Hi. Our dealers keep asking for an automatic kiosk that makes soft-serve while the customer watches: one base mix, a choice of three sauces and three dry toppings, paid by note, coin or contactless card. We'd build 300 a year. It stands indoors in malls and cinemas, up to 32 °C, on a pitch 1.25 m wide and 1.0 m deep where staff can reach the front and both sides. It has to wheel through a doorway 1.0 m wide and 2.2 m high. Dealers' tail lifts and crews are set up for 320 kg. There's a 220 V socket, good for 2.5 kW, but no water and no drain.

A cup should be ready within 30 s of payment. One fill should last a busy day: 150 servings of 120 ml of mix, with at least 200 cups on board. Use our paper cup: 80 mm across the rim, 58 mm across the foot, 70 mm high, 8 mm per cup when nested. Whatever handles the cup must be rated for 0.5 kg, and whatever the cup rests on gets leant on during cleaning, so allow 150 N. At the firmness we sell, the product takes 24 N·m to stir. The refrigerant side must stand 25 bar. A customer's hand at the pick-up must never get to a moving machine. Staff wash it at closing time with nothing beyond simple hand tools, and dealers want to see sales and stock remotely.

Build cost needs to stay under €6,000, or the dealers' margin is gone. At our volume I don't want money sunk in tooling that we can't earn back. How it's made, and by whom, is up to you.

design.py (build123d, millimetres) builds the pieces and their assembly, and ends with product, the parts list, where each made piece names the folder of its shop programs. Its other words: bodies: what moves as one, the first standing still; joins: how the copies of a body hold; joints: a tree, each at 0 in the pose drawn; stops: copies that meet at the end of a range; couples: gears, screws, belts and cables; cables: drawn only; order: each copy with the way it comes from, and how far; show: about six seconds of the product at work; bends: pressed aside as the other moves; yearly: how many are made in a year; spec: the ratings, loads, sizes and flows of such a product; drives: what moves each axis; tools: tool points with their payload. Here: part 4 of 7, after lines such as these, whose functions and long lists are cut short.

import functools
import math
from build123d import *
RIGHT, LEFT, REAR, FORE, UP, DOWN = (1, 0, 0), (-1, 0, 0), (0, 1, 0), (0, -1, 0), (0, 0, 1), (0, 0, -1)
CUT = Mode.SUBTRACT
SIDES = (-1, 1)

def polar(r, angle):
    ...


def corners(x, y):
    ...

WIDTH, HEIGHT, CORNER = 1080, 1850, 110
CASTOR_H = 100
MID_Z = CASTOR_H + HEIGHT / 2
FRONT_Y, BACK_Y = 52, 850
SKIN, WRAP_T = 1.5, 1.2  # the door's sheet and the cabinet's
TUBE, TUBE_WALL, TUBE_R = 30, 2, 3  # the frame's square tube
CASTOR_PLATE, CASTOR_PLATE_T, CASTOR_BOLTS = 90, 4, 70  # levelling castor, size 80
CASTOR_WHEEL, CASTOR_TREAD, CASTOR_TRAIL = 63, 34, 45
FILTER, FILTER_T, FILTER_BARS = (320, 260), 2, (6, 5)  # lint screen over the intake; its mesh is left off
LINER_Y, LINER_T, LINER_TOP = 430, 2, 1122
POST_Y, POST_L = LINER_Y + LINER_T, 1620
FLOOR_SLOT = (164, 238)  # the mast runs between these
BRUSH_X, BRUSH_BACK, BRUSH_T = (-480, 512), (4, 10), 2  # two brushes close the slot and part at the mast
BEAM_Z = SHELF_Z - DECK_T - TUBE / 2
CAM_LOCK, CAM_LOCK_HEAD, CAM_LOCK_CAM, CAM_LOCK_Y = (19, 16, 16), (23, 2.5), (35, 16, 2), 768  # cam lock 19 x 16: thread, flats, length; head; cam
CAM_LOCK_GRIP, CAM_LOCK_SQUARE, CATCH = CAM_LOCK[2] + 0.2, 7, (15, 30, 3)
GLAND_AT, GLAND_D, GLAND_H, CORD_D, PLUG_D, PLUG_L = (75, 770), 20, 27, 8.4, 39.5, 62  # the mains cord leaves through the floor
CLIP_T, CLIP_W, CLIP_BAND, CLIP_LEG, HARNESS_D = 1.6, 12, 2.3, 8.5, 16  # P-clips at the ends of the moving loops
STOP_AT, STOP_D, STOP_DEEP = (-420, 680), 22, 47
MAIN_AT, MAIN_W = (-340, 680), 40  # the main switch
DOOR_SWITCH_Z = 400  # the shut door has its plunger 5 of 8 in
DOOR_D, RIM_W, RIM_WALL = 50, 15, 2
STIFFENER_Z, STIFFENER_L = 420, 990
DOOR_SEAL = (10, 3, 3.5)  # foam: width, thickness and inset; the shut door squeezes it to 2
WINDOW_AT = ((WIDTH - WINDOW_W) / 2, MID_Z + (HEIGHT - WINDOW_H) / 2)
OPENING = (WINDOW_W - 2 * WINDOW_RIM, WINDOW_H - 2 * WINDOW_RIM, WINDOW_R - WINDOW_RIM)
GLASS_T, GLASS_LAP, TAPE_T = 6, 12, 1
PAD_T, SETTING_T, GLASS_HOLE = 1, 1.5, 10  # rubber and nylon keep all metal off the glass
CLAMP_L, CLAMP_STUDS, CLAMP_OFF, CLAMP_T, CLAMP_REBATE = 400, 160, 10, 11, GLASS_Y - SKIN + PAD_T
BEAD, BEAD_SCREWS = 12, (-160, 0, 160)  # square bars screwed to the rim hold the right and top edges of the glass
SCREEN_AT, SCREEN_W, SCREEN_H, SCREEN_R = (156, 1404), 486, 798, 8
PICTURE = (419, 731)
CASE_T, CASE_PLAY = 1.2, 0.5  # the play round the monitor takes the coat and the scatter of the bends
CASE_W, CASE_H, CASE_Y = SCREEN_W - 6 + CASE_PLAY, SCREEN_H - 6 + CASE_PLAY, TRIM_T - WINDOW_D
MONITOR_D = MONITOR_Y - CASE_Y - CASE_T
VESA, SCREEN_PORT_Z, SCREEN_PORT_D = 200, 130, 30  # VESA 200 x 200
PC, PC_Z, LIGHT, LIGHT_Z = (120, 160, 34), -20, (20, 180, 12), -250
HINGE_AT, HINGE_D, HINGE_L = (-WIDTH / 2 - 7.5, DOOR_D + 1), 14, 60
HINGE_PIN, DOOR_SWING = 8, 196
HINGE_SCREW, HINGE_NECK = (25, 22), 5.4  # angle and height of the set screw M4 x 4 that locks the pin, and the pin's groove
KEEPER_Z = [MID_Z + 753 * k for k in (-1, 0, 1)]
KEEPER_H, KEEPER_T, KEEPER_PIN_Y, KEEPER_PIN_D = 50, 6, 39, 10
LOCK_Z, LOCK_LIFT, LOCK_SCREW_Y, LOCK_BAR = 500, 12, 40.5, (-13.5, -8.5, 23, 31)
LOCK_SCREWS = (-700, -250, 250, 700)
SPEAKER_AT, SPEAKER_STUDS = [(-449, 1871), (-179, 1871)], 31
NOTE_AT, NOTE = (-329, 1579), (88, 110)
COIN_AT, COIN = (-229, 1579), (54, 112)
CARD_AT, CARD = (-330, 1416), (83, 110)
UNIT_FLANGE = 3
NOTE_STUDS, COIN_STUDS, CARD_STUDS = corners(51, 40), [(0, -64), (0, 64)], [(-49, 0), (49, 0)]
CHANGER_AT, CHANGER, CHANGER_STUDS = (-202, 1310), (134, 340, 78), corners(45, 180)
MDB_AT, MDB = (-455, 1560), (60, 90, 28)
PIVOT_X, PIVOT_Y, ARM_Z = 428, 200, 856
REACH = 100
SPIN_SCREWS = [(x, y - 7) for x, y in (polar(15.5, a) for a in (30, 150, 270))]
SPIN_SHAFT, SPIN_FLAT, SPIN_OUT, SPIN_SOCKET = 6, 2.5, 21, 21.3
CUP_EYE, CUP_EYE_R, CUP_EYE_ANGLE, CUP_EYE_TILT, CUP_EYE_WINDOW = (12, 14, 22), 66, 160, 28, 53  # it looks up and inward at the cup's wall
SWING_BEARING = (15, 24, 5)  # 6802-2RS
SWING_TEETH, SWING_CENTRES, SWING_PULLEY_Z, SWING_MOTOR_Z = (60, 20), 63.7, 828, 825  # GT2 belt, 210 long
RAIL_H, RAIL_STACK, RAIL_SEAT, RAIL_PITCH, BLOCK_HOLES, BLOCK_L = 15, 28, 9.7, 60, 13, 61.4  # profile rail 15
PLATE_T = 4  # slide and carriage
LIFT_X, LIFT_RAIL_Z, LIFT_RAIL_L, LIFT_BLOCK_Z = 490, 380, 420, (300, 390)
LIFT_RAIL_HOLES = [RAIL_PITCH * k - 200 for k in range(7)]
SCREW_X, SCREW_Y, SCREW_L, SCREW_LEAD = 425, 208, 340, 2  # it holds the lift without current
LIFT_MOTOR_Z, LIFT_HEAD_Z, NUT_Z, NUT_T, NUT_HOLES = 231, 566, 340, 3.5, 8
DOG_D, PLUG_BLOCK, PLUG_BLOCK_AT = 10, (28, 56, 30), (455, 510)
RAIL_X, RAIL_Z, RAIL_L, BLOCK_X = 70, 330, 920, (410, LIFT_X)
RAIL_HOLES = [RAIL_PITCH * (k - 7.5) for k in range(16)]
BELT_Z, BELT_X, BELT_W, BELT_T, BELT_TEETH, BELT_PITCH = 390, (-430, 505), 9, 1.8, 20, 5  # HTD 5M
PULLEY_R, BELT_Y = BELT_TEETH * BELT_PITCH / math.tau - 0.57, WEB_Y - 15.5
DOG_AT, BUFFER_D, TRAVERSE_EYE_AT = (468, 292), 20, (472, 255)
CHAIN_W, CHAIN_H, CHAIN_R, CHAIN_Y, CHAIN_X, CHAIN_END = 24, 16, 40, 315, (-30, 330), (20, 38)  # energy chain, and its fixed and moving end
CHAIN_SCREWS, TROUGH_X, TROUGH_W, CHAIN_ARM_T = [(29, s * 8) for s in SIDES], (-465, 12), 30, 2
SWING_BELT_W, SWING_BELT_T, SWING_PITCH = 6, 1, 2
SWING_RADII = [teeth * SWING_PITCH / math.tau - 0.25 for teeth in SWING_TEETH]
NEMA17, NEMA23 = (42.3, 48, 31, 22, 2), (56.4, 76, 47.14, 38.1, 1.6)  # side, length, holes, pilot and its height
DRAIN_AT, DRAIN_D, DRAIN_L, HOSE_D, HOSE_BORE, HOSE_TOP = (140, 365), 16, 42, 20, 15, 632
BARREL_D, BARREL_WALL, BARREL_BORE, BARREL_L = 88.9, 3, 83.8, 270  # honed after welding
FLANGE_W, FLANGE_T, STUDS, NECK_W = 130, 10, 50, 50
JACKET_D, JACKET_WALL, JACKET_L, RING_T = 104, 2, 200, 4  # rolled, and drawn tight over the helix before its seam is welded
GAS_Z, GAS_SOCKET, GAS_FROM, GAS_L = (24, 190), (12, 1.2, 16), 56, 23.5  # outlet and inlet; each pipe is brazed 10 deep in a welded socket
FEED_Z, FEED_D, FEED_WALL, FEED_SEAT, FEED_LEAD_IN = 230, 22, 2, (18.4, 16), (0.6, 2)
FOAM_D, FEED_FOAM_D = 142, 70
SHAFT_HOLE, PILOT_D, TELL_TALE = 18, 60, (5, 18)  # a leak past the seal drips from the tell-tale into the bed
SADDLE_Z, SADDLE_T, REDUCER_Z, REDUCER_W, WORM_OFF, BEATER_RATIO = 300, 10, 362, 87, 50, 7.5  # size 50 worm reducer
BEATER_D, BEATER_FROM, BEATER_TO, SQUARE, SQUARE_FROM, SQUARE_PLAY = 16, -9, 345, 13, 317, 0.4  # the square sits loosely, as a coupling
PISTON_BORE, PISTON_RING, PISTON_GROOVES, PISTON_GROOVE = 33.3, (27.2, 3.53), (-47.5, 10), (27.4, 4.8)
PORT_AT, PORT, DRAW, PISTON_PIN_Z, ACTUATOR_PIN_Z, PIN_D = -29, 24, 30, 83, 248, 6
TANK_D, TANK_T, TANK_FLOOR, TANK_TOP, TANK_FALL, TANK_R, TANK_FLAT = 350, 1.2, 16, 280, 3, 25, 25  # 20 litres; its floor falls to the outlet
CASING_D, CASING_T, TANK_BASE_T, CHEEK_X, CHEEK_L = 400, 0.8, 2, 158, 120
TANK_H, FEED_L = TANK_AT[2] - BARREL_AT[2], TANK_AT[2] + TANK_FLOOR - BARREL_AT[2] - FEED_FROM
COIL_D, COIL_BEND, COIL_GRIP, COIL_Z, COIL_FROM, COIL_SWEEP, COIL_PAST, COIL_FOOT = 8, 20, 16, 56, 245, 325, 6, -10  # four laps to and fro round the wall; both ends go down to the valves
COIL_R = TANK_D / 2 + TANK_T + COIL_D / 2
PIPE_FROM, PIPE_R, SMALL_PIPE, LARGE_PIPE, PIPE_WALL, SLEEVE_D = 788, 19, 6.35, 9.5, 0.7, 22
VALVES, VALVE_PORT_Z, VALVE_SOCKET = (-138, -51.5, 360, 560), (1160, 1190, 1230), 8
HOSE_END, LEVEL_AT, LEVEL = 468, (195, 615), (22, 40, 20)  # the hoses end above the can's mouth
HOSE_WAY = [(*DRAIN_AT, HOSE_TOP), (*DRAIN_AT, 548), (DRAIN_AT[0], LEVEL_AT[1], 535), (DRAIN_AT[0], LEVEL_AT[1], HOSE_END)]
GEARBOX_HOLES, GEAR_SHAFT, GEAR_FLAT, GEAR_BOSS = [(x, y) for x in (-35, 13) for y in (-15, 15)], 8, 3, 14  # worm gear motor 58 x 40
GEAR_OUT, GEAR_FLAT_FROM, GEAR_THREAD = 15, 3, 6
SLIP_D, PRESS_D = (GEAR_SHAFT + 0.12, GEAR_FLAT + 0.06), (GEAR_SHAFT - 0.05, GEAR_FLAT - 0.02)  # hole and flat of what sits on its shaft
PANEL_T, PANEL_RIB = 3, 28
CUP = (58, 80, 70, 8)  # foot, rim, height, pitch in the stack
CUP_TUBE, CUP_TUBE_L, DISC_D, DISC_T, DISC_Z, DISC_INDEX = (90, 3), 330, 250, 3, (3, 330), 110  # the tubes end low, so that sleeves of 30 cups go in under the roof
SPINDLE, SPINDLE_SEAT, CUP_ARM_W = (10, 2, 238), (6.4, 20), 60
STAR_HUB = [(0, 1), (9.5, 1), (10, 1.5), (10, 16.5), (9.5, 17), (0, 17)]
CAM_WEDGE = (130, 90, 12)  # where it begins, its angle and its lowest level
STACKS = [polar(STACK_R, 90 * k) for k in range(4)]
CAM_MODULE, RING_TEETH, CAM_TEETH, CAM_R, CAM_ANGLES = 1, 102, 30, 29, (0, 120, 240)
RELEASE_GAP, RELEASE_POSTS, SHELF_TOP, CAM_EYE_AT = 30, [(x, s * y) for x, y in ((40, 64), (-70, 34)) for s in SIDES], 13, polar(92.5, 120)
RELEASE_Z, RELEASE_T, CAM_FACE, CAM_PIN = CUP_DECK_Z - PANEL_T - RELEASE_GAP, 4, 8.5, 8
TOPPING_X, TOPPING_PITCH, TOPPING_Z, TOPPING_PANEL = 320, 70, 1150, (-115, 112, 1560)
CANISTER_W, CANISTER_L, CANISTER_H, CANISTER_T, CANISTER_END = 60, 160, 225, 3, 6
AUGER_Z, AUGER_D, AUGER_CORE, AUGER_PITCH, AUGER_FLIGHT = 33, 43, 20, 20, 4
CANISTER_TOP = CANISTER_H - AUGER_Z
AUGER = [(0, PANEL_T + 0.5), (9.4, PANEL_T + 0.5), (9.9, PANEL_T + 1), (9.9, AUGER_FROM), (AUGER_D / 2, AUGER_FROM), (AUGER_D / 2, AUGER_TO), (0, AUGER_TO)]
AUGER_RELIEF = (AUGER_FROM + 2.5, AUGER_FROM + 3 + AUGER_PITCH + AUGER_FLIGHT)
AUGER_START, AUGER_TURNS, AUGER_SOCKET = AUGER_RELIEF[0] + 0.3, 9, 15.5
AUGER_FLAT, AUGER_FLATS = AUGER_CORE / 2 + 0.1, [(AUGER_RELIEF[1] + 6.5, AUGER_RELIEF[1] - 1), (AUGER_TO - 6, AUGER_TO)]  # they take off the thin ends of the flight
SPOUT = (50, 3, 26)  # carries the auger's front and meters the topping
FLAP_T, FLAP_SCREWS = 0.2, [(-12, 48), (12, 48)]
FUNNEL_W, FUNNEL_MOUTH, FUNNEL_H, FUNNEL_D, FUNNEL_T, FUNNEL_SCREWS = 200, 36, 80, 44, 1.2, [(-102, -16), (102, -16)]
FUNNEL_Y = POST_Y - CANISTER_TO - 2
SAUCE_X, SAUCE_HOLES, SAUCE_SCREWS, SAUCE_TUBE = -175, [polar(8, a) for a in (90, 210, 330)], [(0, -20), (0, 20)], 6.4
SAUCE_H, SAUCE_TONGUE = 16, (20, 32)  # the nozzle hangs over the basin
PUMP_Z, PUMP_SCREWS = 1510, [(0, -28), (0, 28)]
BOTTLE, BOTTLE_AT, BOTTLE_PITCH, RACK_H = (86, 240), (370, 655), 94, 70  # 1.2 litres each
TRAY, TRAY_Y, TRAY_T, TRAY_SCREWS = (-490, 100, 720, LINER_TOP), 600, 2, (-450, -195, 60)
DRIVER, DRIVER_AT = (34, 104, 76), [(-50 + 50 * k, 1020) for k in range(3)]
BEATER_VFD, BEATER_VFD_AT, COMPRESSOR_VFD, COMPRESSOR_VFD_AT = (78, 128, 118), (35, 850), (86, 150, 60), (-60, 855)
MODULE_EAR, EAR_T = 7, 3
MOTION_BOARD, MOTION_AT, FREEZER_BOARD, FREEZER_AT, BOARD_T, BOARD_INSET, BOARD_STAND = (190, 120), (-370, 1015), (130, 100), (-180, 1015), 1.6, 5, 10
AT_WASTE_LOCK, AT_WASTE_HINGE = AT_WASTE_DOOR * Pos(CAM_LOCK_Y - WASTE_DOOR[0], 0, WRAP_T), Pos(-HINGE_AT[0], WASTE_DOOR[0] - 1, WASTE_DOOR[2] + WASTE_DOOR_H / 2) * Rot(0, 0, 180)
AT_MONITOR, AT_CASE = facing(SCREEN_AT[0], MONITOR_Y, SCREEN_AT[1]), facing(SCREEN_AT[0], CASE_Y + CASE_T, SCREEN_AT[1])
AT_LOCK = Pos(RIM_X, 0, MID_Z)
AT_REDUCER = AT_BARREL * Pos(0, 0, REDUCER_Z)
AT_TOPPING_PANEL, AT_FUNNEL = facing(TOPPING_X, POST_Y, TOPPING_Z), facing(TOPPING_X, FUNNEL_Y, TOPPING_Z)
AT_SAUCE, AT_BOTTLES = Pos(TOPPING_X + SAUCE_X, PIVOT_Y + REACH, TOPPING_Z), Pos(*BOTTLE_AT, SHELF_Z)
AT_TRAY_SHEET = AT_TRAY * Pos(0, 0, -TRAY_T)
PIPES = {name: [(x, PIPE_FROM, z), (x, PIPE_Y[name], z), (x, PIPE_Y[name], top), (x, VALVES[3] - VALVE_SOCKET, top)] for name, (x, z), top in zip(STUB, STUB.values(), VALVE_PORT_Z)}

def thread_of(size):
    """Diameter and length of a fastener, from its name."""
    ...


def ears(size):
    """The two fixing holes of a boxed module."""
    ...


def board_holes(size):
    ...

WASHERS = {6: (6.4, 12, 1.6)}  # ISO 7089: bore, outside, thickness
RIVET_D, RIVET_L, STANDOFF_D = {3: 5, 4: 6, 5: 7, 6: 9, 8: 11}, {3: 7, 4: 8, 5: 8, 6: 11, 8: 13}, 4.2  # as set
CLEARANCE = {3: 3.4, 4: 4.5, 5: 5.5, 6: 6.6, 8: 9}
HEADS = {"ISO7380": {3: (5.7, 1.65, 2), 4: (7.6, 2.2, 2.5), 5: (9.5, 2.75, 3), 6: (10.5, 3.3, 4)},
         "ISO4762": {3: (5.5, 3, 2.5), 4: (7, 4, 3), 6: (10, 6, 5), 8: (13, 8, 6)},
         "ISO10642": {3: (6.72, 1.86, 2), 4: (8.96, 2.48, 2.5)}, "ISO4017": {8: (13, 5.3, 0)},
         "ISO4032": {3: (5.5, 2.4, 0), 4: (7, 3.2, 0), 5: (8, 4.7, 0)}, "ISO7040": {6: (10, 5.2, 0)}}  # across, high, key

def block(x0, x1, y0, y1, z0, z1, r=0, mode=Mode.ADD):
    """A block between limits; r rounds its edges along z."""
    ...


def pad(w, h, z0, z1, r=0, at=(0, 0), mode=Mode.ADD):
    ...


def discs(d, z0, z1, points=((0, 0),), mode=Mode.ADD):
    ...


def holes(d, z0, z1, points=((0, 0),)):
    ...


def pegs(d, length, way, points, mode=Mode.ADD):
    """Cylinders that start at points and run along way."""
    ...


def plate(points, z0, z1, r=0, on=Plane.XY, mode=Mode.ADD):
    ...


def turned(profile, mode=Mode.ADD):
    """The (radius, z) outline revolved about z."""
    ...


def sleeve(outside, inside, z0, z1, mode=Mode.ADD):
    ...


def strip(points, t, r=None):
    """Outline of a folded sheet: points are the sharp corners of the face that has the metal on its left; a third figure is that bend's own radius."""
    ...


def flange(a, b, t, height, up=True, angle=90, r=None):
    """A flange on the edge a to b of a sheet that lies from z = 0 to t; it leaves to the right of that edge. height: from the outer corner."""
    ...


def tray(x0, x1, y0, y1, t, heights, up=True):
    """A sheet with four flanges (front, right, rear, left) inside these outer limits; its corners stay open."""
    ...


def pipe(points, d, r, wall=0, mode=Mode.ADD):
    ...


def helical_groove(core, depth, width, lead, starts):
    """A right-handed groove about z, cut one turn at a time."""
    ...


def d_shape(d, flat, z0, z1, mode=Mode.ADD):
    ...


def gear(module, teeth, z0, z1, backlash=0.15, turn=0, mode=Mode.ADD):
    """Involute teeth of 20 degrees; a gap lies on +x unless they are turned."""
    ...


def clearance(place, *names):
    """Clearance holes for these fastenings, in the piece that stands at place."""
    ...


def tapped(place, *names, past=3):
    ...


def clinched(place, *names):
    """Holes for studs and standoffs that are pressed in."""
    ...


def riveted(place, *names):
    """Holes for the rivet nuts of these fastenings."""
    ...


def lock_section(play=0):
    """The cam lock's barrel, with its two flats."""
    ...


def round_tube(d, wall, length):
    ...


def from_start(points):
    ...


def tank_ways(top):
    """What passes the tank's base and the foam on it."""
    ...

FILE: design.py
def cup_cam(driven):
    """The shelf carries the stack; half a turn on, the blade holds the second cup and the wedge under it strips the first one off."""
    blade, (begin, sector, low) = SHELF_TOP + CUP[3] - 2.5, CAM_WEDGE
    with BuildPart(mode=Mode.PRIVATE) as wedge:
        with Locations(Pos(0, 0, low) * Rot(0, 0, -sector / 2)):
            Cylinder(CAM_R, blade - low, sector, align=None)
        half = polar(CAM_R, sector / 2)[1]
        plate([(-half, low), (half, blade), (-half, blade)], 0, CAM_R, on=Plane.YZ, mode=Mode.INTERSECT)
    with BuildPart() as cam:
        gear(CAM_MODULE, CAM_TEETH, 0, CAM_FACE + 0.5, 0.25, 180 / CAM_TEETH)
        discs(2 * CAM_R - 10, CAM_FACE + 0.5, SHELF_TOP)
        discs(18, SHELF_TOP, RELEASE_GAP - 0.4)
        discs(CAM_PIN, RELEASE_GAP - 0.4, RELEASE_GAP + PANEL_T - 0.3)
        for z, thick, start in ((CAM_FACE + 0.5, SHELF_TOP - CAM_FACE - 0.5, -100), (blade, 2, 80)):
            with Locations(Pos(0, 0, z) * Rot(0, 0, start)):
                Cylinder(CAM_R, thick, 200, align=None)
        with Locations(Rot(0, 0, begin + sector / 2)):
            add(wedge.part)
        d_shape(*SLIP_D, 0, 11.5, CUT) if driven else discs(CAM_PIN, -RELEASE_T, 0)
    return cam.part


def make_drive_cam():
    return cup_cam(True)


def make_cup_cam():
    return cup_cam(False)


def star_disc(bore):
    with BuildPart() as disc:
        discs(DISC_D, 0, DISC_T)
        holes(CUP_TUBE[0] + 0.2, 0, DISC_T, STACKS)
        holes(12, 0, DISC_T, [polar(DISC_INDEX, 45 + 90 * k) for k in range(4)])
        holes(bore, 0, DISC_T)
    return disc.part


def make_lower_star():
    return star_disc(2 * STAR_HUB[2][0] + 0.2)


def make_upper_star():
    return star_disc(SPINDLE[0] + 0.2)


def make_star_spindle():
    with BuildPart() as spindle:
        add(round_tube(*SPINDLE))
        holes(SPINDLE_SEAT[0], SPINDLE[2] - SPINDLE_SEAT[1], SPINDLE[2])  # it turns on the pivot screw
    return spindle.part


def make_star_hub():
    with BuildPart() as hub:
        turned(STAR_HUB)
        d_shape(*SLIP_D, 0, GEAR_OUT - PANEL_T, CUT)
    return hub.part


def make_cup_tube():
    return round_tube(*CUP_TUBE, CUP_TUBE_L)


# ---- Toppings and sauces
def make_topping_panel():
    (x0, x1, top), t, lip = TOPPING_PANEL, PANEL_T, POST_Y - FUNNEL_Y
    beam = BEAM_Z - TOPPING_Z
    with BuildPart() as panel:
        plate(strip([(top - TOPPING_Z, t), (0, t), (0, lip), (-PANEL_RIB, lip)], t), x0, x1, on=Plane.YZ)
        flange((x1, 25), (x1, beam - 25), t, PANEL_RIB, up=False)
        flange((x0, beam - 25), (x0, 25), t, PANEL_RIB, up=False)
        tip, (near, far) = SAUCE_X - SAUCE_TONGUE[0], [POST_Y - PIVOT_Y - REACH + s * SAUCE_TONGUE[1] for s in SIDES]
        plate([(x0, near), (x0, far), (tip, far, 8), (tip, near, 8)], 0, t, on=Plane.XZ)
        holes(GEAR_BOSS, 0, t, [(TOPPING_PITCH * k, AUGER_Z) for k in (-1, 0, 1)])
        holes(34, 0, t, [(TOPPING_PITCH * k, PUMP_Z - TOPPING_Z) for k in (-1, 0, 1)])
        pegs(26, t, FORE, [(SAUCE_X, 0, POST_Y - PIVOT_Y - REACH)], CUT)
        clearance(AT_TOPPING_PANEL, "topping panel", "auger motors", "sauce nozzle")
        riveted(AT_TOPPING_PANEL, "funnel")
        tapped(AT_TOPPING_PANEL, "pumps")
    return panel.part


def make_canister_trough():
    with BuildPart() as trough:
        with BuildSketch():
            for w, mode in ((CANISTER_W, Mode.ADD), (CANISTER_W - 2 * CANISTER_T, CUT)):
                Circle(w / 2, mode=mode)
                Rectangle(w, CANISTER_TOP, align=(Align.CENTER, Align.MIN), mode=mode)
        extrude(amount=CANISTER_L)
    return trough.part

def canister_end(bore):
    w = CANISTER_W / 2
    plate([(-w, -AUGER_Z), (w, -AUGER_Z), (w, CANISTER_TOP), (10, CANISTER_TOP), (10, CANISTER_TOP + CANISTER_T), (-10, CANISTER_TOP + CANISTER_T), (-10, CANISTER_TOP), (-w, CANISTER_TOP)], 0, CANISTER_END)
    holes(bore, 0, CANISTER_END)


def make_canister_back():
    with BuildPart() as end:
        canister_end(AUGER_CORE + 0.2)
    return end.part


def make_canister_front():
    with BuildPart() as end:
        canister_end(SPOUT[0] + 0.2)
        holes(3, 0, CANISTER_END, FLAP_SCREWS)
    return end.part


def make_spout():
    return round_tube(*SPOUT)


def make_canister_lid():
    with BuildPart() as lid:
        pad(CANISTER_W, CANISTER_L + 2 * CANISTER_END, 0, CANISTER_T, 2)
        for s in SIDES:
            pad(20.6, 2 * CANISTER_END + 0.6, 0, CANISTER_T, at=(0, s * (CANISTER_L / 2 + CANISTER_END)), mode=CUT)
    return lid.part


def make_flap():
    with BuildPart() as flap:
        block(-25, 25, -25, FLAP_SCREWS[0][1] + 7, 0, FLAP_T, 6)
        holes(CLEARANCE[3], 0, FLAP_T, FLAP_SCREWS)
    return flap.part


def make_auger():
    with BuildPart() as auger:
        turned(AUGER)
        sleeve(AUGER_D + 2, AUGER_CORE - 0.1, *AUGER_RELIEF, CUT)
        helical_groove(AUGER_CORE, AUGER_D / 2, AUGER_PITCH - AUGER_FLIGHT, AUGER_PITCH, [AUGER_START + k * AUGER_PITCH for k in range(AUGER_TURNS)])
        for span in AUGER_FLATS:
            block(-AUGER_D, AUGER_D, AUGER_FLAT, AUGER_D, *sorted(span), mode=CUT)
        d_shape(*SLIP_D, PANEL_T, AUGER_SOCKET, CUT)
    return auger.part


def make_funnel_back():
    w, m = FUNNEL_W / 2 + 12, FUNNEL_MOUTH / 2 + 8
    with BuildPart() as back:
        plate([(-m, -FUNNEL_H - 3), (m, -FUNNEL_H - 3), (w, -24), (w, 6), (-w, 6), (-w, -24)], 0, FUNNEL_T, 2)
        clearance(AT_FUNNEL, "funnel")
    return back.part


def make_funnel():
    w, m = FUNNEL_W / 2, FUNNEL_MOUTH / 2
    outline = [(m, -FUNNEL_H), (w, -4), (w, 60), (-w, 60), (-w, -4), (-m, -FUNNEL_H)]
    with BuildPart() as funnel:
        plate(outline, 0, FUNNEL_T)
        for a, b in (outline[:2], ((w, -2), outline[2]), (outline[3], (-w, -2)), outline[4:]):
            flange(a, b, FUNNEL_T, FUNNEL_D, up=False)
    return funnel.part


def make_sauce_nozzle():
    with BuildPart() as nozzle:
        pad(32, 54, -SAUCE_H, 0, 5)
        holes(SAUCE_TUBE, -SAUCE_H, 0, SAUCE_HOLES)
        holes(4, -SAUCE_H, 0, SAUCE_SCREWS)
    return nozzle.part


def make_bottle_rack():
    w = BOTTLE[0] / 2 + 11
    with BuildPart() as rack:
        plate(strip([(-w - 24, 0), (-w, 0), (-w, RACK_H), (w, RACK_H), (w, 0), (w + 24, 0)], SKIN), -1.55 * BOTTLE_PITCH, 1.55 * BOTTLE_PITCH, on=Plane.XZ)
        holes(BOTTLE[0] + 1, RACK_H, RACK_H + SKIN, [(0, k * BOTTLE_PITCH) for k in (-1, 0, 1)])
        clearance(AT_BOTTLES, "bottle rack")
    return rack.part


# ---- Electrics
def make_electrical_tray():
    with BuildPart() as sheet:
        tray(*TRAY, TRAY_T, (20, 20, 32, 20), up=False)
        clearance(AT_TRAY_SHEET, "tray studs")
        riveted(AT_TRAY_SHEET, "earth", "din rail", "modules")
        clinched(AT_TRAY_SHEET, "board posts")
    return sheet.part


def bare_board(size):
    with BuildPart() as board:
        pad(*size, 0, BOARD_T)
        holes(3.2, 0, BOARD_T, board_holes(size))
    return board.part


def make_motion_board():
    return bare_board(MOTION_BOARD)


def make_freezer_board():
    return bare_board(FREEZER_BOARD)


# ---- Bought parts
def hexagon(flats, z0, z1, mode=Mode.ADD):
    plate([polar(flats / math.sqrt(3), 60 * k) for k in range(6)], z0, z1, mode=mode)


@functools.cache
def make_fastener(size):
    kind, (d, length) = size.rpartition(" ")[0], thread_of(size)
    across, high, key = HEADS.get(kind, {}).get(d, (0, 0, 0))
    with BuildPart() as part:
        if kind == "ISO4032":
            hexagon(across, 0, high)
            holes(d, 0, high)
        elif kind == "ISO7040":
            hexagon(across, 0, high)
            turned([(0, high), (4.7, high), (4, 7), (0, 7)])
            holes(d, 0, 7)
        elif kind == "ISO7089":
            sleeve(WASHERS[d][1], WASHERS[d][0], 0, WASHERS[d][2])
        elif kind == "STUD":
            discs(d, 0, length)
        elif kind == "RIVET":
            sleeve(RIVET_D[d], d, -length, 0)
        elif kind == "STANDOFF":
            sleeve(STANDOFF_D, d, 0, length)
        elif kind == "sensor":
            turned([(0, -length), (d / 2, -length), (d / 2, 0), (d / 2 + 1.2, 0), (d / 2 + 1.2, 3), (d / 2, 3), (d / 2, 8), (1.5, 10), (0, 10)])
        else:
            discs(d, -length, 0)
        if kind == "ISO7380":
            turned([(0, 0), (across / 2, 0), (across / 2, 0.2 * high), (0.3 * across, high, 0.3 * across), (0, high)])
        elif kind == "ISO4762":
            discs(across, 0, high)
        elif kind == "ISO4017":
            hexagon(across, 0, high)
        elif kind == "ISO10642":
            turned([(0, -high), (d / 2, -high), (across / 2, 0), (0, 0)])
        if key:
            top = 0 if kind == "ISO10642" else high
            hexagon(key, top - 0.6 * high, top, CUT)
    return part.part


def ring_of(outside, inside, length):
    return round_tube(outside, (outside - inside) / 2, length)


def make_dowel(d, length):
    with BuildPart() as dowel:
        discs(d, 0, length)
        chamfer(dowel.edges().filter_by(GeomType.CIRCLE), 0.3)
    return dowel.part


def make_o_ring(bore, cord):
    with BuildPart() as ring:
        Torus((bore + cord) / 2, cord / 2)
    return ring.part


def make_panel_nut(d):
    with BuildPart() as nut:
        hexagon(1.3 * d, 0, 5)
        holes(d, 0, 5)
    return nut.part


def make_castor():
    under, axle = CASTOR_H - CASTOR_PLATE_T, (-CASTOR_TRAIL, CASTOR_WHEEL / 2)
    with BuildPart() as castor:
        pad(CASTOR_PLATE, CASTOR_PLATE, under, CASTOR_H, 8)
        holes(CLEARANCE[8], under, CASTOR_H, corners(CASTOR_BOLTS / 2, CASTOR_BOLTS / 2))
        turned([(0, 36), (40, 36, 3), (40, 86, 4), (35, 92), (35, under), (0, under)])
        plate([(0, 36), (-30, 36), (-36, 20, 4), (-57, 20, 8), (-57, 72, 6), (-36, 86), (0, 86)], -25, 25, on=Plane.YZ)
        pegs(18, 56, RIGHT, [(-28, *axle)])
        pegs(CASTOR_WHEEL + 9, CASTOR_TREAD + 2, RIGHT, [(-CASTOR_TREAD / 2 - 1, *axle)], CUT)
        pegs(10, CASTOR_TREAD + 2, RIGHT, [(-CASTOR_TREAD / 2 - 1, *axle)])
    return castor.part


def make_castor_wheel():
    r, w = CASTOR_WHEEL / 2, CASTOR_TREAD / 2
    with BuildPart() as wheel:
        turned([(5, -w), (r, -w, 6), (r, w, 6), (5, w)])
    return wheel.part


def make_castor_foot():
    with BuildPart() as foot:
        turned([(0, 0), (28, 0, 2), (28, 14, 4), (10, 18), (10, 28), (22, 28), (22, 36), (0, 36)])
    return foot.part


def hinge_half(side):
    """side is -1 for the half on the cabinet, which has the pin; the other half's set screw runs in the pin's groove, and the shut door hides it."""
    off, (low, high) = -WIDTH / 2 - HINGE_AT[0], sorted((0, side * HINGE_L / 2))
    with BuildPart() as half:
        discs(HINGE_D, low, high)
        block(off - 4, off - 0.02, -side * 1, -side * 20, low, high)
        if side < 0:
            discs(HINGE_PIN, 0, HINGE_L / 2)
            sleeve(HINGE_PIN + 1, HINGE_NECK, HINGE_SCREW[1] - 2.1, HINGE_SCREW[1] + 2.1, CUT)
        else:
            holes(HINGE_PIN + 0.1, 0, HINGE_L / 2)
            pegs(4, HINGE_D, (*polar(1, HINGE_SCREW[0]), 0), [(0, 0, HINGE_SCREW[1])], CUT)
    return half.part


def make_lower_hinge():
    return hinge_half(-1)


def make_upper_hinge():
    return hinge_half(1)


def make_hinge_screw():
    with BuildPart() as screw:
        discs(4, -4, 0)
        hexagon(2, -2, 0, CUT)
    return screw.part


def make_glass():
    (w, h, r), at = OPENING, (SCREEN_AT[0] - WINDOW_AT[0], SCREEN_AT[1] - WINDOW_AT[1])
    with BuildPart() as glass:
        pad(w + 2 * GLASS_LAP, h + 2 * GLASS_LAP, 0, GLASS_T, r + GLASS_LAP)
        holes(GLASS_HOLE, 0, GLASS_T, [(at[0] + x, at[1] + y) for x, y in corners(VESA / 2, VESA / 2)])
        holes(SCREEN_PORT_D, 0, GLASS_T, [(at[0], at[1] + SCREEN_PORT_Z)])
    return glass.part


def make_glazing_tape():
    w, h, r = OPENING
    with BuildPart() as tape:
        pad(w + 2 * GLASS_LAP, h + 2 * GLASS_LAP, 0, TAPE_T, r + GLASS_LAP)
        pad(w, h, 0, TAPE_T, r, mode=CUT)
    return tape.part


def make_glazing_strip():
    """Drawn a fifth thicker than it is squeezed."""
    face = CLAMP_REBATE - 1.2 * PAD_T
    with BuildPart() as rubber:
        plate([(-SETTING_T, TAPE_T), (0, TAPE_T), (0, face), (CLAMP_OFF, face), (CLAMP_OFF, CLAMP_REBATE), (-SETTING_T, CLAMP_REBATE)], -CLAMP_L / 2, CLAMP_L / 2, on=Plane.XZ)
    return rubber.part


def make_bead_strip():
    """Drawn a fifth thicker than it is squeezed."""
    with BuildPart() as rubber:
        block(-BEAD / 2 - 1.2 * PAD_T, -BEAD / 2, -CLAMP_L / 2, CLAMP_L / 2, 3, BEAD)
    return rubber.part


def make_door_seal():
    wide, thick, inset = DOOR_SEAL
    with BuildPart() as seal:
        for by, mode in ((inset, Mode.ADD), (inset + wide, CUT)):
            pad(WIDTH - 2 * by, HEIGHT - 2 * by, 0, thick, CORNER - by, mode=mode)
    return seal.part


def make_slot_brush():
    half, reach = (BRUSH_X[1] - BRUSH_X[0]) / 2, (FLOOR_SLOT[1] - FLOOR_SLOT[0]) / 2 - 0.2
    with BuildPart() as brush:
        block(-half, half, -BRUSH_BACK[1], 0, 0, BRUSH_BACK[0])
        block(-half, half, -1 - BRUSH_T, -1, BRUSH_BACK[0], reach)
    return brush.part


def make_air_filter():
    pitch = [(size - 10) / count for size, count in zip(FILTER, FILTER_BARS)]
    with BuildPart() as screen:
        with BuildSketch():
            RectangleRounded(*FILTER, 5)
            with GridLocations(*pitch, *FILTER_BARS):
                Rectangle(pitch[0] - 3, pitch[1] - 3, mode=CUT)
        extrude(amount=FILTER_T)
    return screen.part


def make_cam_lock():
    with BuildPart() as barrel:
        extrude(lock_section(), amount=-CAM_LOCK[2])
        turned([(0, 0), (CAM_LOCK_HEAD[0] / 2, 0), (CAM_LOCK_HEAD[0] / 2, CAM_LOCK_HEAD[1] - 1), (CAM_LOCK_HEAD[0] / 2 - 1, CAM_LOCK_HEAD[1]), (0, CAM_LOCK_HEAD[1])])
        holes(13.1, -CAM_LOCK[2], CAM_LOCK_HEAD[1])
    return barrel.part


def make_cam_lock_plug():
    root, end = -CAM_LOCK_GRIP, 0.2 - CAM_LOCK_GRIP - CAM_LOCK_CAM[2]
    with BuildPart() as plug:
        discs(13, root, CAM_LOCK_HEAD[1])
        pad(2.3, 7.8, -3, CAM_LOCK_HEAD[1], mode=CUT)  # keyway
        pad(CAM_LOCK_SQUARE - 0.1, CAM_LOCK_SQUARE - 0.1, end, root)
        tapped(AT_WASTE_LOCK, "lock cam")
    return plug.part


def make_lock_cam():
    (reach, wide, thick), root = CAM_LOCK_CAM, -CAM_LOCK_GRIP
    with BuildPart() as cam:
        plate([(-wide / 2, -wide / 2, 7), (reach, -wide / 2, 3), (reach, wide / 2, 3), (-wide / 2, wide / 2, 7)], root - thick, root)
        pad(CAM_LOCK_SQUARE, CAM_LOCK_SQUARE, root - thick, root, mode=CUT)
    return cam.part


def make_cam_lock_nut():
    with BuildPart() as nut:
        hexagon(22, -WRAP_T - 3, -WRAP_T)
        holes(CAM_LOCK[0], -WRAP_T - 3, -WRAP_T)
    return nut.part


def make_glass_bush():
    r, deep = GLASS_HOLE / 2 - 0.15, GLASS_T / 2 - 0.2
    with BuildPart() as bush:
        turned([(3.2, -deep), (r, -deep), (r, 0), (10, 0), (10, PAD_T), (3.2, PAD_T)])
    return bush.part


def make_monitor():
    with BuildPart() as monitor:
        pad(CASE_W - 2 * CASE_T - CASE_PLAY, CASE_H - 2 * CASE_T - CASE_PLAY, 0, MONITOR_D)
        chamfer(monitor.faces().sort_by(Axis.Z)[-1].edges(), 2)
        pad(PICTURE[0] + 0.4, PICTURE[1] + 0.4, MONITOR_D - 3, MONITOR_D, 1.2, mode=CUT)
        tapped(AT_MONITOR, "monitor", "case left", "case right")
    return monitor.part


def make_display():
    with BuildPart() as display:
        pad(PICTURE[0] - 2.2, PICTURE[1] - 2.2, MONITOR_D - 3, MONITOR_D + CASE_T, 1.2)
    return display.part


def boxed(size, screw=4, fins=0):
    """A module with an ear at each end, a row of terminals and cooling slots."""
    w, h, d = size
    with BuildPart() as box:
        pad(w, h, 0, d, 2)
        pad(min(w, 16), h + 4 * MODULE_EAR - 4, 0, EAR_T, 3)
        holes(CLEARANCE[screw], 0, EAR_T, ears(size))
        for k in range(fins):
            pad(0.7 * w, 3, d - 2, d, at=(0, 7 * k - h / 5), mode=CUT)
        if fins:
            pad(0.8 * w, 10, d - 8, d, at=(0, 9 - h / 2), mode=CUT)
    return box.part


def make_computer():
    return boxed(PC, fins=12)


def make_light_bar():
    return boxed(LIGHT)


def make_stepper_driver():
    return boxed(DRIVER, fins=8)


def make_beater_inverter():
    return boxed(BEATER_VFD, fins=10)


def make_compressor_inverter():
    return boxed(COMPRESSOR_VFD, fins=7)


def make_cup_sensor():
    with BuildPart() as sensor:
        add(boxed(CUP_EYE, 3))
        up, inward = polar(1, CUP_EYE_TILT)
        pegs(8, 22, (-inward, 0, up), [(0, 0, CUP_EYE[2] - 4)])
    return sensor.part


def make_plug_block():
    return boxed(PLUG_BLOCK, 3)


def make_mdb_interface():
    return boxed(MDB, fins=5)


def make_level_sensor():
    with BuildPart() as sensor:
        add(boxed(LEVEL))
        discs(14, -6, 0)
    return sensor.part


def make_chain_end():
    """The links leave it toward -x."""
    with BuildPart() as end:
        block(0, CHAIN_END[0], -CHAIN_W / 2, CHAIN_W / 2, 0, CHAIN_H)
        block(*CHAIN_END, -CHAIN_W / 2, CHAIN_W / 2, 0, EAR_T)
        block(0, CHAIN_END[0], 4 - CHAIN_W / 2, CHAIN_W / 2 - 4, EAR_T, CHAIN_H - EAR_T, mode=CUT)
        holes(CLEARANCE[3], 0, EAR_T, CHAIN_SCREWS)
    return end.part


def make_grommet(hole, t):
    r, bore, lip = hole / 2, 0.4 * hole - 1, 0.5 + hole / 40
    with BuildPart() as grommet:
        turned([(bore, -1.5, 0.7), (r + lip, -1.5, 0.7), (r + lip, 0), (r, 0), (r, t), (r + lip, t), (r + lip, t + 1.5, 0.7), (bore, t + 1.5, 0.7)])
    return grommet.part


def make_door_switch():
    with BuildPart() as switch:
        add(boxed((22, 50, 20)))
        pegs(8, FRONT_Y - SKIN - TUBE / 2, RIGHT, [(0, STIFFENER_Z - DOOR_SWITCH_Z - 4, 15.5)])
    return switch.part


def stud_flange(w, h, studs):
    pad(w, h, -UNIT_FLANGE, 0, 4)
    holes(CLEARANCE[4], -UNIT_FLANGE, 0, studs)


def make_note_acceptor():
    w, h = NOTE[0] / 2, NOTE[1] / 2
    with BuildPart() as note:
        plate([(-h, 0), (-h, 11, 2), (-5, 11), (-3, 24, 1.5), (14, 21), (33, 21, 2), (h, 15, 2), (h, 0)], -w, w, on=Plane.YZ)
        pad(*NOTE, 0, 30, 3, mode=Mode.INTERSECT)
        pad(70, 12, 6, 30, 1, (-4, 23), CUT)
        stud_flange(114, 126, NOTE_STUDS)
        pad(86, 112, -70, -UNIT_FLANGE, 3)
        block(-43, 43, -30, 170, -125, -45, 3)  # the stacker
    return note.part


def make_coin_acceptor():
    with BuildPart() as coin:
        pad(*COIN, 0, 6, 3)
        discs(36, 6, 8, [(0, 33)])
        pad(4, 29, 0, 8, 1.5, (0, 33), CUT)
        pad(29, 9, 2, 6, 1, mode=CUT)
        pad(6, 24, 0, 6, 2.5, (0, -26), CUT)
        discs(14, 6, 26, [(0, -45)])  # returned coins stop against it
        pad(5, 14, 6, 22, at=(0, -40), mode=CUT)
        stud_flange(64, 142, COIN_STUDS)
        pad(50, 112, -95, -UNIT_FLANGE, 3)
    return coin.part


def make_card_reader():
    with BuildPart() as card:
        pad(*CARD, 0, 20, 3)
        fillet(card.faces().sort_by(Axis.Z)[-1].edges(), 2)
        plate([(-CARD[1] / 2, 12), (-34, 20), (-CARD[1] / 2, 20)], -CARD[0], CARD[0], on=Plane.YZ, mode=CUT)
        pad(58, 72, 18.5, 20, 2, (0, 7), CUT)
        pad(10, 4, 18.5, 19.5, 1, (0, -24))
        stud_flange(112, 120, CARD_STUDS)
        pad(76, 100, -32, -UNIT_FLANGE, 3)
    return card.part


def make_coin_changer():
    w, h, d = CHANGER
    with BuildPart() as changer:
        stud_flange(110, h + 34, CHANGER_STUDS)
        pad(w, h, -d, 0, 4)
        for x in (-48, -16, 16, 48):
            pad(24, 170, -d, 6 - d, 4, (x, -60), CUT)  # coin tubes
        pad(36, 8, -50, -30, at=(COIN_AT[0] - CHANGER_AT[0], h / 2), mode=CUT)
    return changer.part


def make_speaker():
    with BuildPart() as speaker:
        stud_flange(2 * SPEAKER_STUDS + 12, 14, [(s * SPEAKER_STUDS, 0) for s in SIDES])
        turned([(0, -24), (17, -24), (17, -13), (25, -UNIT_FLANGE), (25, 0), (0, 0)])
        turned([(0, -7), (7, -9), (22, 0), (0, 0)], CUT)
    return speaker.part


def make_lock():
    (x0, x1, y0, y1), z = LOCK_BAR, LOCK_Z - MID_Z
    with BuildPart() as lock:
        block(x1, 0, y0 - 1, y1 - 0.5, -800, 800)
        block(x0 - 6.5, 0, 10, 38, z - 45, z + 45)
        for at in (-660, 120, 660):
            block(x0 - 1.5, x1 + 2, y0 - 1, y1 + 2, at - 10, at + 10)
        for at in LOCK_SCREWS:
            block(-2, 0, y0, LOCK_SCREW_Y + 7, at - 12, at + 12)
        block(x0 - 0.1, x1, y0 - 0.1, y1 + 0.1, -800, 800, mode=CUT)
        pegs(4, x1 - x0 + 2, RIGHT, [(x0 - 1, (y0 + y1) / 2, z)])
        pegs(19, RIM_W, RIGHT, [(0, DOOR_D / 2, z)])
        block(RIM_W - 8, RIM_W, DOOR_D / 2 - 1, DOOR_D / 2 + 1, z - 4, z + 4, mode=CUT)  # keyway
        clearance(AT_LOCK, "lock")
    return lock.part


def make_lock_bar():
    (x0, x1, y0, y1), r, back = LOCK_BAR, KEEPER_PIN_D / 2 + 0.1, FRONT_Y - 0.5
    hook = [(y1, r), (KEEPER_PIN_Y + r, r), (KEEPER_PIN_Y + r, -3), (KEEPER_PIN_Y + r + 2, -6), (back, -6), (back, 16), (y1, 16)]
    with BuildPart() as bar:
        block(x0, x1 - 0.1, y0, y1, -775, 775)
        for z in KEEPER_Z:
            plate([(y, z - MID_Z + up) for y, up in hook], x0, x1 - 0.1, on=Plane.YZ)
        pad(20, 4.2, LOCK_Z - MID_Z - LOCK_LIFT - 2, LOCK_Z - MID_Z + 2, at=(x0, (y0 + y1) / 2), mode=CUT)
    return bar.part


def make_main_switch():
    with BuildPart() as switch:
        pad(MAIN_W, MAIN_W, -45, 0, 3)
        turned([(0, 0), (STOP_D / 2, 0), (STOP_D / 2, 12), (10, 12), (10, 17), (0, 17)])
        pad(6, 19, 17, 30, 2)
    return switch.part


def make_stop_button():
    with BuildPart() as button:
        turned([(0, -STOP_DEEP), (10, -STOP_DEEP), (10, -14), (STOP_D / 2, -14), (STOP_D / 2, 0), (14.75, 0), (14.75, 11), (10, 11), (10, 20), (20, 20), (20, 37, 6), (0, 39)])
    return button.part


def make_cord_gland():
    with BuildPart() as gland:
        discs(GLAND_D, -8, 0)
        hexagon(25, 0, 6.5)
        turned([(0, 6.5), (10.6, 6.5), (10.6, 11), (12.5, 11), (12.5, GLAND_H, 6), (0, GLAND_H)])
        holes(CORD_D + 0.1, -8, GLAND_H)
    return gland.part


def make_mains_plug():
    """Its pins point to -z."""
    with BuildPart() as plug:
        turned([(0, 0), (18.4, 0), (18.4, 17.5), (PLUG_D / 2, 17.5), (PLUG_D / 2, 21.5), (9, 38), (CORD_D / 2 + 1, PLUG_L), (0, PLUG_L)])
        discs(4.8, -19, 0, [(-9.5, 0), (9.5, 0)])
    return plug.part


def clip_axis(d):
    """Where the bundle lies in a P-clip whose screw is at the origin."""
    return -d / 2 - CLIP_LEG, 0, d / 2 + CLIP_BAND


def make_p_clip(d):
    x, _, z = clip_axis(d)
    with BuildPart() as clip:
        block(x, 6, -CLIP_W / 2, CLIP_W / 2, 0, CLIP_T)
        pegs(d + 2 * CLIP_BAND - 0.2, CLIP_W, REAR, [(x, -CLIP_W / 2, z)])
        pegs(d, CLIP_W, REAR, [(x, -CLIP_W / 2, z)], CUT)
        holes(5.3, 0, CLIP_T)
    return clip.part


def make_drain_hose():
    with BuildPart() as hose:
        pipe(HOSE_WAY, HOSE_D, 3 * HOSE_D, (HOSE_D - HOSE_BORE) / 2)
    return hose.part


def make_bed_hose():
    return ring_of(HOSE_D, HOSE_BORE, LINER_TOP - 3 - HOSE_END)


def make_pipe_sleeve():
    _, *way, head = from_start(PIPES["suction"])
    with BuildPart() as lagging:
        pipe([(0, VALVE_SOCKET + 0.5, 0), *way, (0, head[1] + VALVE_SOCKET + 0.5, head[2])], SLEEVE_D, PIPE_R, (SLEEVE_D - LARGE_PIPE) / 2)
    return lagging.part


def make_half_saddle(d):
    x, w = clip_axis(d)[0], CLIP_W / 2
    with BuildPart() as saddle:
        pegs(d + 2 * CLIP_T, CLIP_W, REAR, [(x, -w, d / 2)])
        block(x - d, x + d, -w, w, -CLIP_T, d / 2, mode=CUT)
        block(x + d / 2, x + d / 2 + CLIP_T, -w, w, 0, d / 2)
        block(x + d / 2, 6, -w, w, 0, CLIP_T)
        pegs(d, CLIP_W, REAR, [(x, -w, d / 2)], CUT)
        holes(5.3, 0, CLIP_T)
    return saddle.part


def make_hose_clip():
    with BuildPart() as clip:
        discs(HOSE_D + 1.4, 0, 9)
        pegs(9, 20, RIGHT, [(-10, HOSE_D / 2 + 4.7, 4.5)])
        holes(HOSE_D - 0.4, 0, 9)
    return clip.part


def make_earth_lug():
    with BuildPart() as lug:
        sleeve(10, 5.3, 0, 1)
        block(4, 12, -2, 2, 0, 1)
        pegs(5, 10, RIGHT, [(9, 0, 2.6)])
    return lug.part


def rail_section(play=0):
    w, waist = RAIL_H / 2 + play, 5.5 + play
    half = [(w, -play), (w, 5 + play), (waist, 7 + play), (waist, 9 - play), (w, 11 - play), (w, RAIL_H + play)]
    return half + [(-y, z) for y, z in half[::-1]]


def profile_rail(length, screws):
    with BuildPart() as rail:
        plate(rail_section(), -length / 2, length / 2, on=Plane.YZ)
        with Locations(*[(x, 0, RAIL_H) for x in screws]):
            CounterBoreHole(CLEARANCE[4] / 2, 3.75, RAIL_H - RAIL_SEAT)
    return rail.part


def make_traverse_rail():
    return profile_rail(RAIL_L, RAIL_HOLES)


def make_lift_rail():
    return profile_rail(LIFT_RAIL_L, LIFT_RAIL_HOLES)


def make_rail_block():
    with BuildPart() as runner:
        pad(39.4, 34, 4.3, RAIL_STACK)
        pad(BLOCK_L, 33, 4.3, RAIL_STACK - 3.5)
        plate(rail_section(0.04), -BLOCK_L, BLOCK_L, on=Plane.YZ, mode=CUT)
        holes(4, RAIL_STACK - 5, RAIL_STACK, corners(BLOCK_HOLES, BLOCK_HOLES))
    return runner.part


def stepper(size, shaft):
    side, length, pitch, pilot, rise = size
    with BuildPart() as motor:
        pad(side, side, -length, 0)
        chamfer(motor.edges().filter_by(Axis.Z), 4.5 if size == NEMA17 else 2)
        discs(pilot, 0, rise)
        if size == NEMA17:
            holes(3, -4.5, 0, corners(pitch / 2, pitch / 2))
        else:
            holes(5, -5, 0, corners(pitch / 2, pitch / 2))
            for at in corners(side / 2, side / 2):
                pad(19, 19, -length, -5, 4, at, CUT)
        holes(shaft + 0.1, 3 - length, rise)
        holes(0.55 * side + 0.6, 9.8 - length, -9.8)
    return motor.part


def stepper_rotor(size, shaft, out, flat=True):
    with BuildPart() as rotor:
        discs(shaft, 3.2 - size[1], out)
        discs(0.55 * size[0], 10 - size[1], -10)
        if flat:
            block(-shaft, shaft, shaft / 2 - 0.5, shaft, 3, out, mode=CUT)
    return rotor.part


def make_traverse_motor():
    return stepper(NEMA23, 8)


def make_traverse_rotor():
    return stepper_rotor(NEMA23, 8, 24)


def make_lift_motor():
    return stepper(NEMA17, 8)


def make_lift_screw():
    return stepper_rotor(NEMA17, 8, SCREW_L, False)


def make_lift_nut():
    with BuildPart() as nut:
        turned([(4.05, -15), (5.1, -15), (5.1, -NUT_T), (11, -NUT_T), (11, 0), (4.05, 0)])
        holes(3.5, -NUT_T, 0, [polar(NUT_HOLES, 90 * k) for k in range(4)])
    return nut.part


def make_swing_motor():
    return stepper(NEMA17, 5)


def make_swing_rotor():
    return stepper_rotor(NEMA17, 5, 24)


def pulley(r, teeth, groove, face, bore, hub, hub_l):
    """Hub, flange, teeth, flange; the set screw lies along y."""
    top = hub_l + face + 2
    with BuildPart() as wheel:
        turned([(bore / 2, 0), (hub / 2, 0), (hub / 2, hub_l), (r + 2.2, hub_l), (r + 2.2, hub_l + 1), (r, hub_l + 1), (r, top - 1), (r + 2.2, top - 1), (r + 2.2, top), (bore / 2, top)])
        holes(groove, hub_l + 1, top - 1, [polar(r - groove / 6, 360 * (k + 0.5) / teeth) for k in range(teeth)])
        pegs(4, hub / 2, REAR, [(0, 0, hub_l / 2)], CUT)
    return wheel.part


def make_traverse_pulley():
    return pulley(PULLEY_R, BELT_TEETH, 3, BELT_W + 2, 8, 24, 8)


def make_swing_pulley():
    return pulley(SWING_RADII[0], SWING_TEETH[0], 1.1, SWING_BELT_W + 1, SWING_BEARING[0], 26, 7)


def make_swing_pinion():
    return pulley(SWING_RADII[1], SWING_TEETH[1], 1.1, SWING_BELT_W + 1, 5, 15, 7)


def make_idler():
    r = PULLEY_R
    with BuildPart() as wheel:
        turned([(5.03, 9.1), (r + 2.2, 9.1), (r + 2.2, 10), (r, 10), (r, 21), (r + 2.2, 21), (r + 2.2, 21.9), (5.03, 21.9)])
    return wheel.part


def make_idler_bush():
    with BuildPart() as bush:
        turned([(3.1, 0), (8, 0), (8, 9), (5, 9), (5, 22), (7, 22), (7, 23), (3.1, 23)])
    return bush.part

def belt(radii, centres, t, w):
    """Drawn without its teeth, round a wheel at the origin and one on +x."""
    lean = math.degrees(math.acos((radii[0] - radii[1]) / centres))
    with BuildPart() as band:
        for grow, mode in ((t, Mode.ADD), (0, CUT)):
            (a, b), (c, d) = polar(radii[0] + grow, lean), polar(radii[1] + grow, lean)
            with BuildSketch() as outline:
                with BuildLine():
                    ThreePointArc((a, b), (-radii[0] - grow, 0), (a, -b))
                    Line((a, -b), (centres + c, -d))
                    ThreePointArc((centres + c, -d), (centres + radii[1] + grow, 0), (centres + c, d))
                    Line((centres + c, d), (a, b))
                make_face()
            extrude(outline.sketch, amount=w / 2, both=True, mode=mode)
    return band.part


def make_traverse_belt():
    return belt((PULLEY_R, PULLEY_R), BELT_X[1] - BELT_X[0], BELT_T, BELT_W)


def make_swing_belt():
    return belt(SWING_RADII, SWING_CENTRES, SWING_BELT_T, SWING_BELT_W)


def studded(d, length, thread, stud):
    with BuildPart() as post:
        turned([(0, -stud), (thread / 2, -stud), (thread / 2, 0), (d / 2, 0), (d / 2, length, 1), (0, length)])
    return post.part


def make_buffer():
    return studded(BUFFER_D, 15, 6, 18)


def make_stop_dog():
    return studded(DOG_D, 24, 4, PLATE_T)


def make_spin_motor():
    with BuildPart() as motor:
        discs(37, -24, 0, [(0, -7)])
        discs(34.5, -55, -24, [(0, -7)])
        discs(12, 0, 6)
        holes(SPIN_SHAFT + 0.1, -15, 6)
        holes(3, -3.5, 0, SPIN_SCREWS)
    return motor.part


def motor_shaft(d, flat, start, end):
    with BuildPart() as shaft:
        discs(d, -15, end)
        block(-d, d, flat, d, start, end, mode=CUT)
    return shaft.part


def make_spin_shaft():
    return motor_shaft(SPIN_SHAFT, SPIN_FLAT, 9, SPIN_OUT)


def make_worm_motor():
    with BuildPart() as motor:
        block(-40, 18, -20, 20, -33, 0, 4)
        pegs(31.5, 52, LEFT, [(-40, 0, -16.5)])
        discs(GEAR_BOSS - 1, 0, 1)
        holes(GEAR_SHAFT + 0.1, -15, 1)
        holes(4, -GEAR_THREAD, 0, GEARBOX_HOLES)
    return motor.part


def make_worm_shaft():
    return motor_shaft(GEAR_SHAFT, GEAR_FLAT, GEAR_FLAT_FROM, GEAR_OUT)


def make_pump():
    with BuildPart() as pump:
        pad(16, 68, 0, EAR_T, 5)
        discs(46, 0, 24)
        discs(32, -62, 0)
        pegs(SAUCE_TUBE, 30, FORE, [(s * 15, 0, 13) for s in SIDES])
        holes(30, 4, 24)
        holes(6.1, -20, 4)
        holes(CLEARANCE[3], 0, EAR_T, PUMP_SCREWS)
    return pump.part


def make_pump_rotor():
    with BuildPart() as rotor:
        discs(6, -20, 22)
        discs(28, 4.5, 7)
        discs(10, 7, 20, [polar(9.5, 120 * k) for k in range(3)])
    return rotor.part


def make_reducer():
    """Its origin is the middle of the worm wheel."""
    w, face = REDUCER_W / 2, SADDLE_Z + SADDLE_T - REDUCER_Z
    with BuildPart() as case:
        discs(140, face, -w)
        plate([(-50, -60, 10), (50, -60, 10), (58, -20), (58, 84, 14), (-58, 84), (-58, -20)], -w, w)
        pegs(120, 12, LEFT, [(-68, WORM_OFF, 0)])
        pegs(66, 10, LEFT, [(-58, WORM_OFF, 0)])
        holes(PILOT_D, face, face + 5)
        holes(40.1, face, w)
        holes(82, -12.2, 12.2)
        pegs(20, 130, LEFT, [(50, WORM_OFF, 0)], CUT)
        tapped(AT_REDUCER, "reducer")
    return case.part


def make_worm_wheel():
    w = REDUCER_W / 2
    with BuildPart() as wheel:
        discs(40, -w, w)
        discs(80, -12, 12)
        pad(SQUARE + SQUARE_PLAY, SQUARE + SQUARE_PLAY, -w, BEATER_TO + 0.5 - REDUCER_Z, mode=CUT)
    return wheel.part


def make_beater_motor():
    """IEC 80, flange B14; the shaft points to +z."""
    with BuildPart() as motor:
        turned([(0, -237), (70, -237), (78, -227), (78, -165), (68, -165), (68, -20), (60, -12), (60, 0), (0, 0)])
        with Locations((0, 0, -95)), PolarLocations(72, 20, 9):
            Box(14, 3, 140)
        block(-42, 42, 60, 124, -120, -36, 6)  # terminal box
        holes(20, -200, 0)
        holes(76, -140, -50)
    return motor.part


def make_beater_rotor():
    with BuildPart() as rotor:
        discs(19.9, -199.8, 129.8)
        discs(75, -139.5, -50.5)
    return rotor.part


def make_hand_nut():
    with BuildPart() as nut:
        discs(18, 0, 12)
        plate([polar((22, 11)[k % 2], 45 * k) for k in range(8)], 12, 26, 5)
        holes(8, 0, 26)
    return nut.part


def make_actuator():
    with BuildPart() as case:
        discs(28, 128, 200)
        block(-17, 17, -50, 17, 198, 232, 12)
        discs(30, 135, 198, [(0, -32)])
        plate([(-10, 232), (10, 232), (10, ACTUATOR_PIN_Z + 10, 8), (-10, ACTUATOR_PIN_Z + 10, 8)], -10, 10, on=Plane.YZ)
        holes(16.1, 128, 160 + DRAW)
        sleeve(21.2, 16, 155, 160 + DRAW, CUT)
        pegs(PIN_D + 0.1, 20, RIGHT, [(-10, 0, ACTUATOR_PIN_Z)], CUT)
    return case.part


def make_actuator_rod():
    with BuildPart() as rod:
        discs(16, PISTON_PIN_Z - 10, 160)
        discs(21, 155, 160)
        pegs(PIN_D + 0.1, 20, RIGHT, [(-10, 0, PISTON_PIN_Z)], CUT)
    return rod.part


def make_piston_pin():
    r = PIN_D / 2
    with BuildPart() as pin:
        turned([(0, -37), (r - 0.5, -37), (r, -36.5), (r, 0), (5, 0), (5, 2), (0, 2)])
        sleeve(PIN_D, 5, -PISTON_BORE - 0.85, -PISTON_BORE - 0.1, CUT)
    return pin.part


def make_pin_clip():
    with BuildPart() as clip:
        sleeve(11, 5, 0, 0.7)
        plate([(0, -2.2), (1.5, -2.2), (6, -3.4), (6, 3.4), (1.5, 2.2), (0, 2.2)], 0, 0.7, mode=CUT)
    return clip.part


def make_barrel_foam():
    """It goes on up the feed pipe to the tank."""
    step = FLANGE_T + JACKET_L + RING_T
    with BuildPart() as foam:
        discs(FOAM_D, FLANGE_T, BARREL_L - 2)
        pegs(FEED_FOAM_D, TANK_H, REAR, [(0, 0, FEED_Z)])
        holes(JACKET_D, FLANGE_T, step)
        holes(BARREL_D, step, BARREL_L)
        pegs(GAS_SOCKET[0] + 0.2, FOAM_D, RIGHT, [(0, 0, z) for z in GAS_Z], CUT)
        pegs(FEED_D + 0.2, TANK_H, REAR, [(0, 0, FEED_Z)], CUT)
    return foam.part


def make_tank_foam():
    """It also fills the room round the coil and under the floor's cone."""
    r, wall, coil = CASING_D / 2 - CASING_T, TANK_D / 2 + TANK_T + 0.1, math.hypot(COIL_R, COIL_GRIP + COIL_BEND) + COIL_D / 2 + 0.5
    top, floor, laps = TANK_TOP - TANK_T, TANK_FLOOR - TANK_T - 0.3, COIL_Z + 6 * COIL_BEND + COIL_D
    with BuildPart() as foam:
        turned([(0, TANK_BASE_T), (r, TANK_BASE_T), (r, top), (wall + 4, top), (wall, top - 4), (wall, laps), (coil, laps), (coil, floor), (0, floor)])
        tank_ways(floor)
    return foam.part


def make_lid_knob():
    with BuildPart() as knob:
        turned([(0, 0), (9, 0), (8, 12), (16, 16), (16, 25, 4), (0, 25)])
        holes(6, 0, 12)
    return knob.part
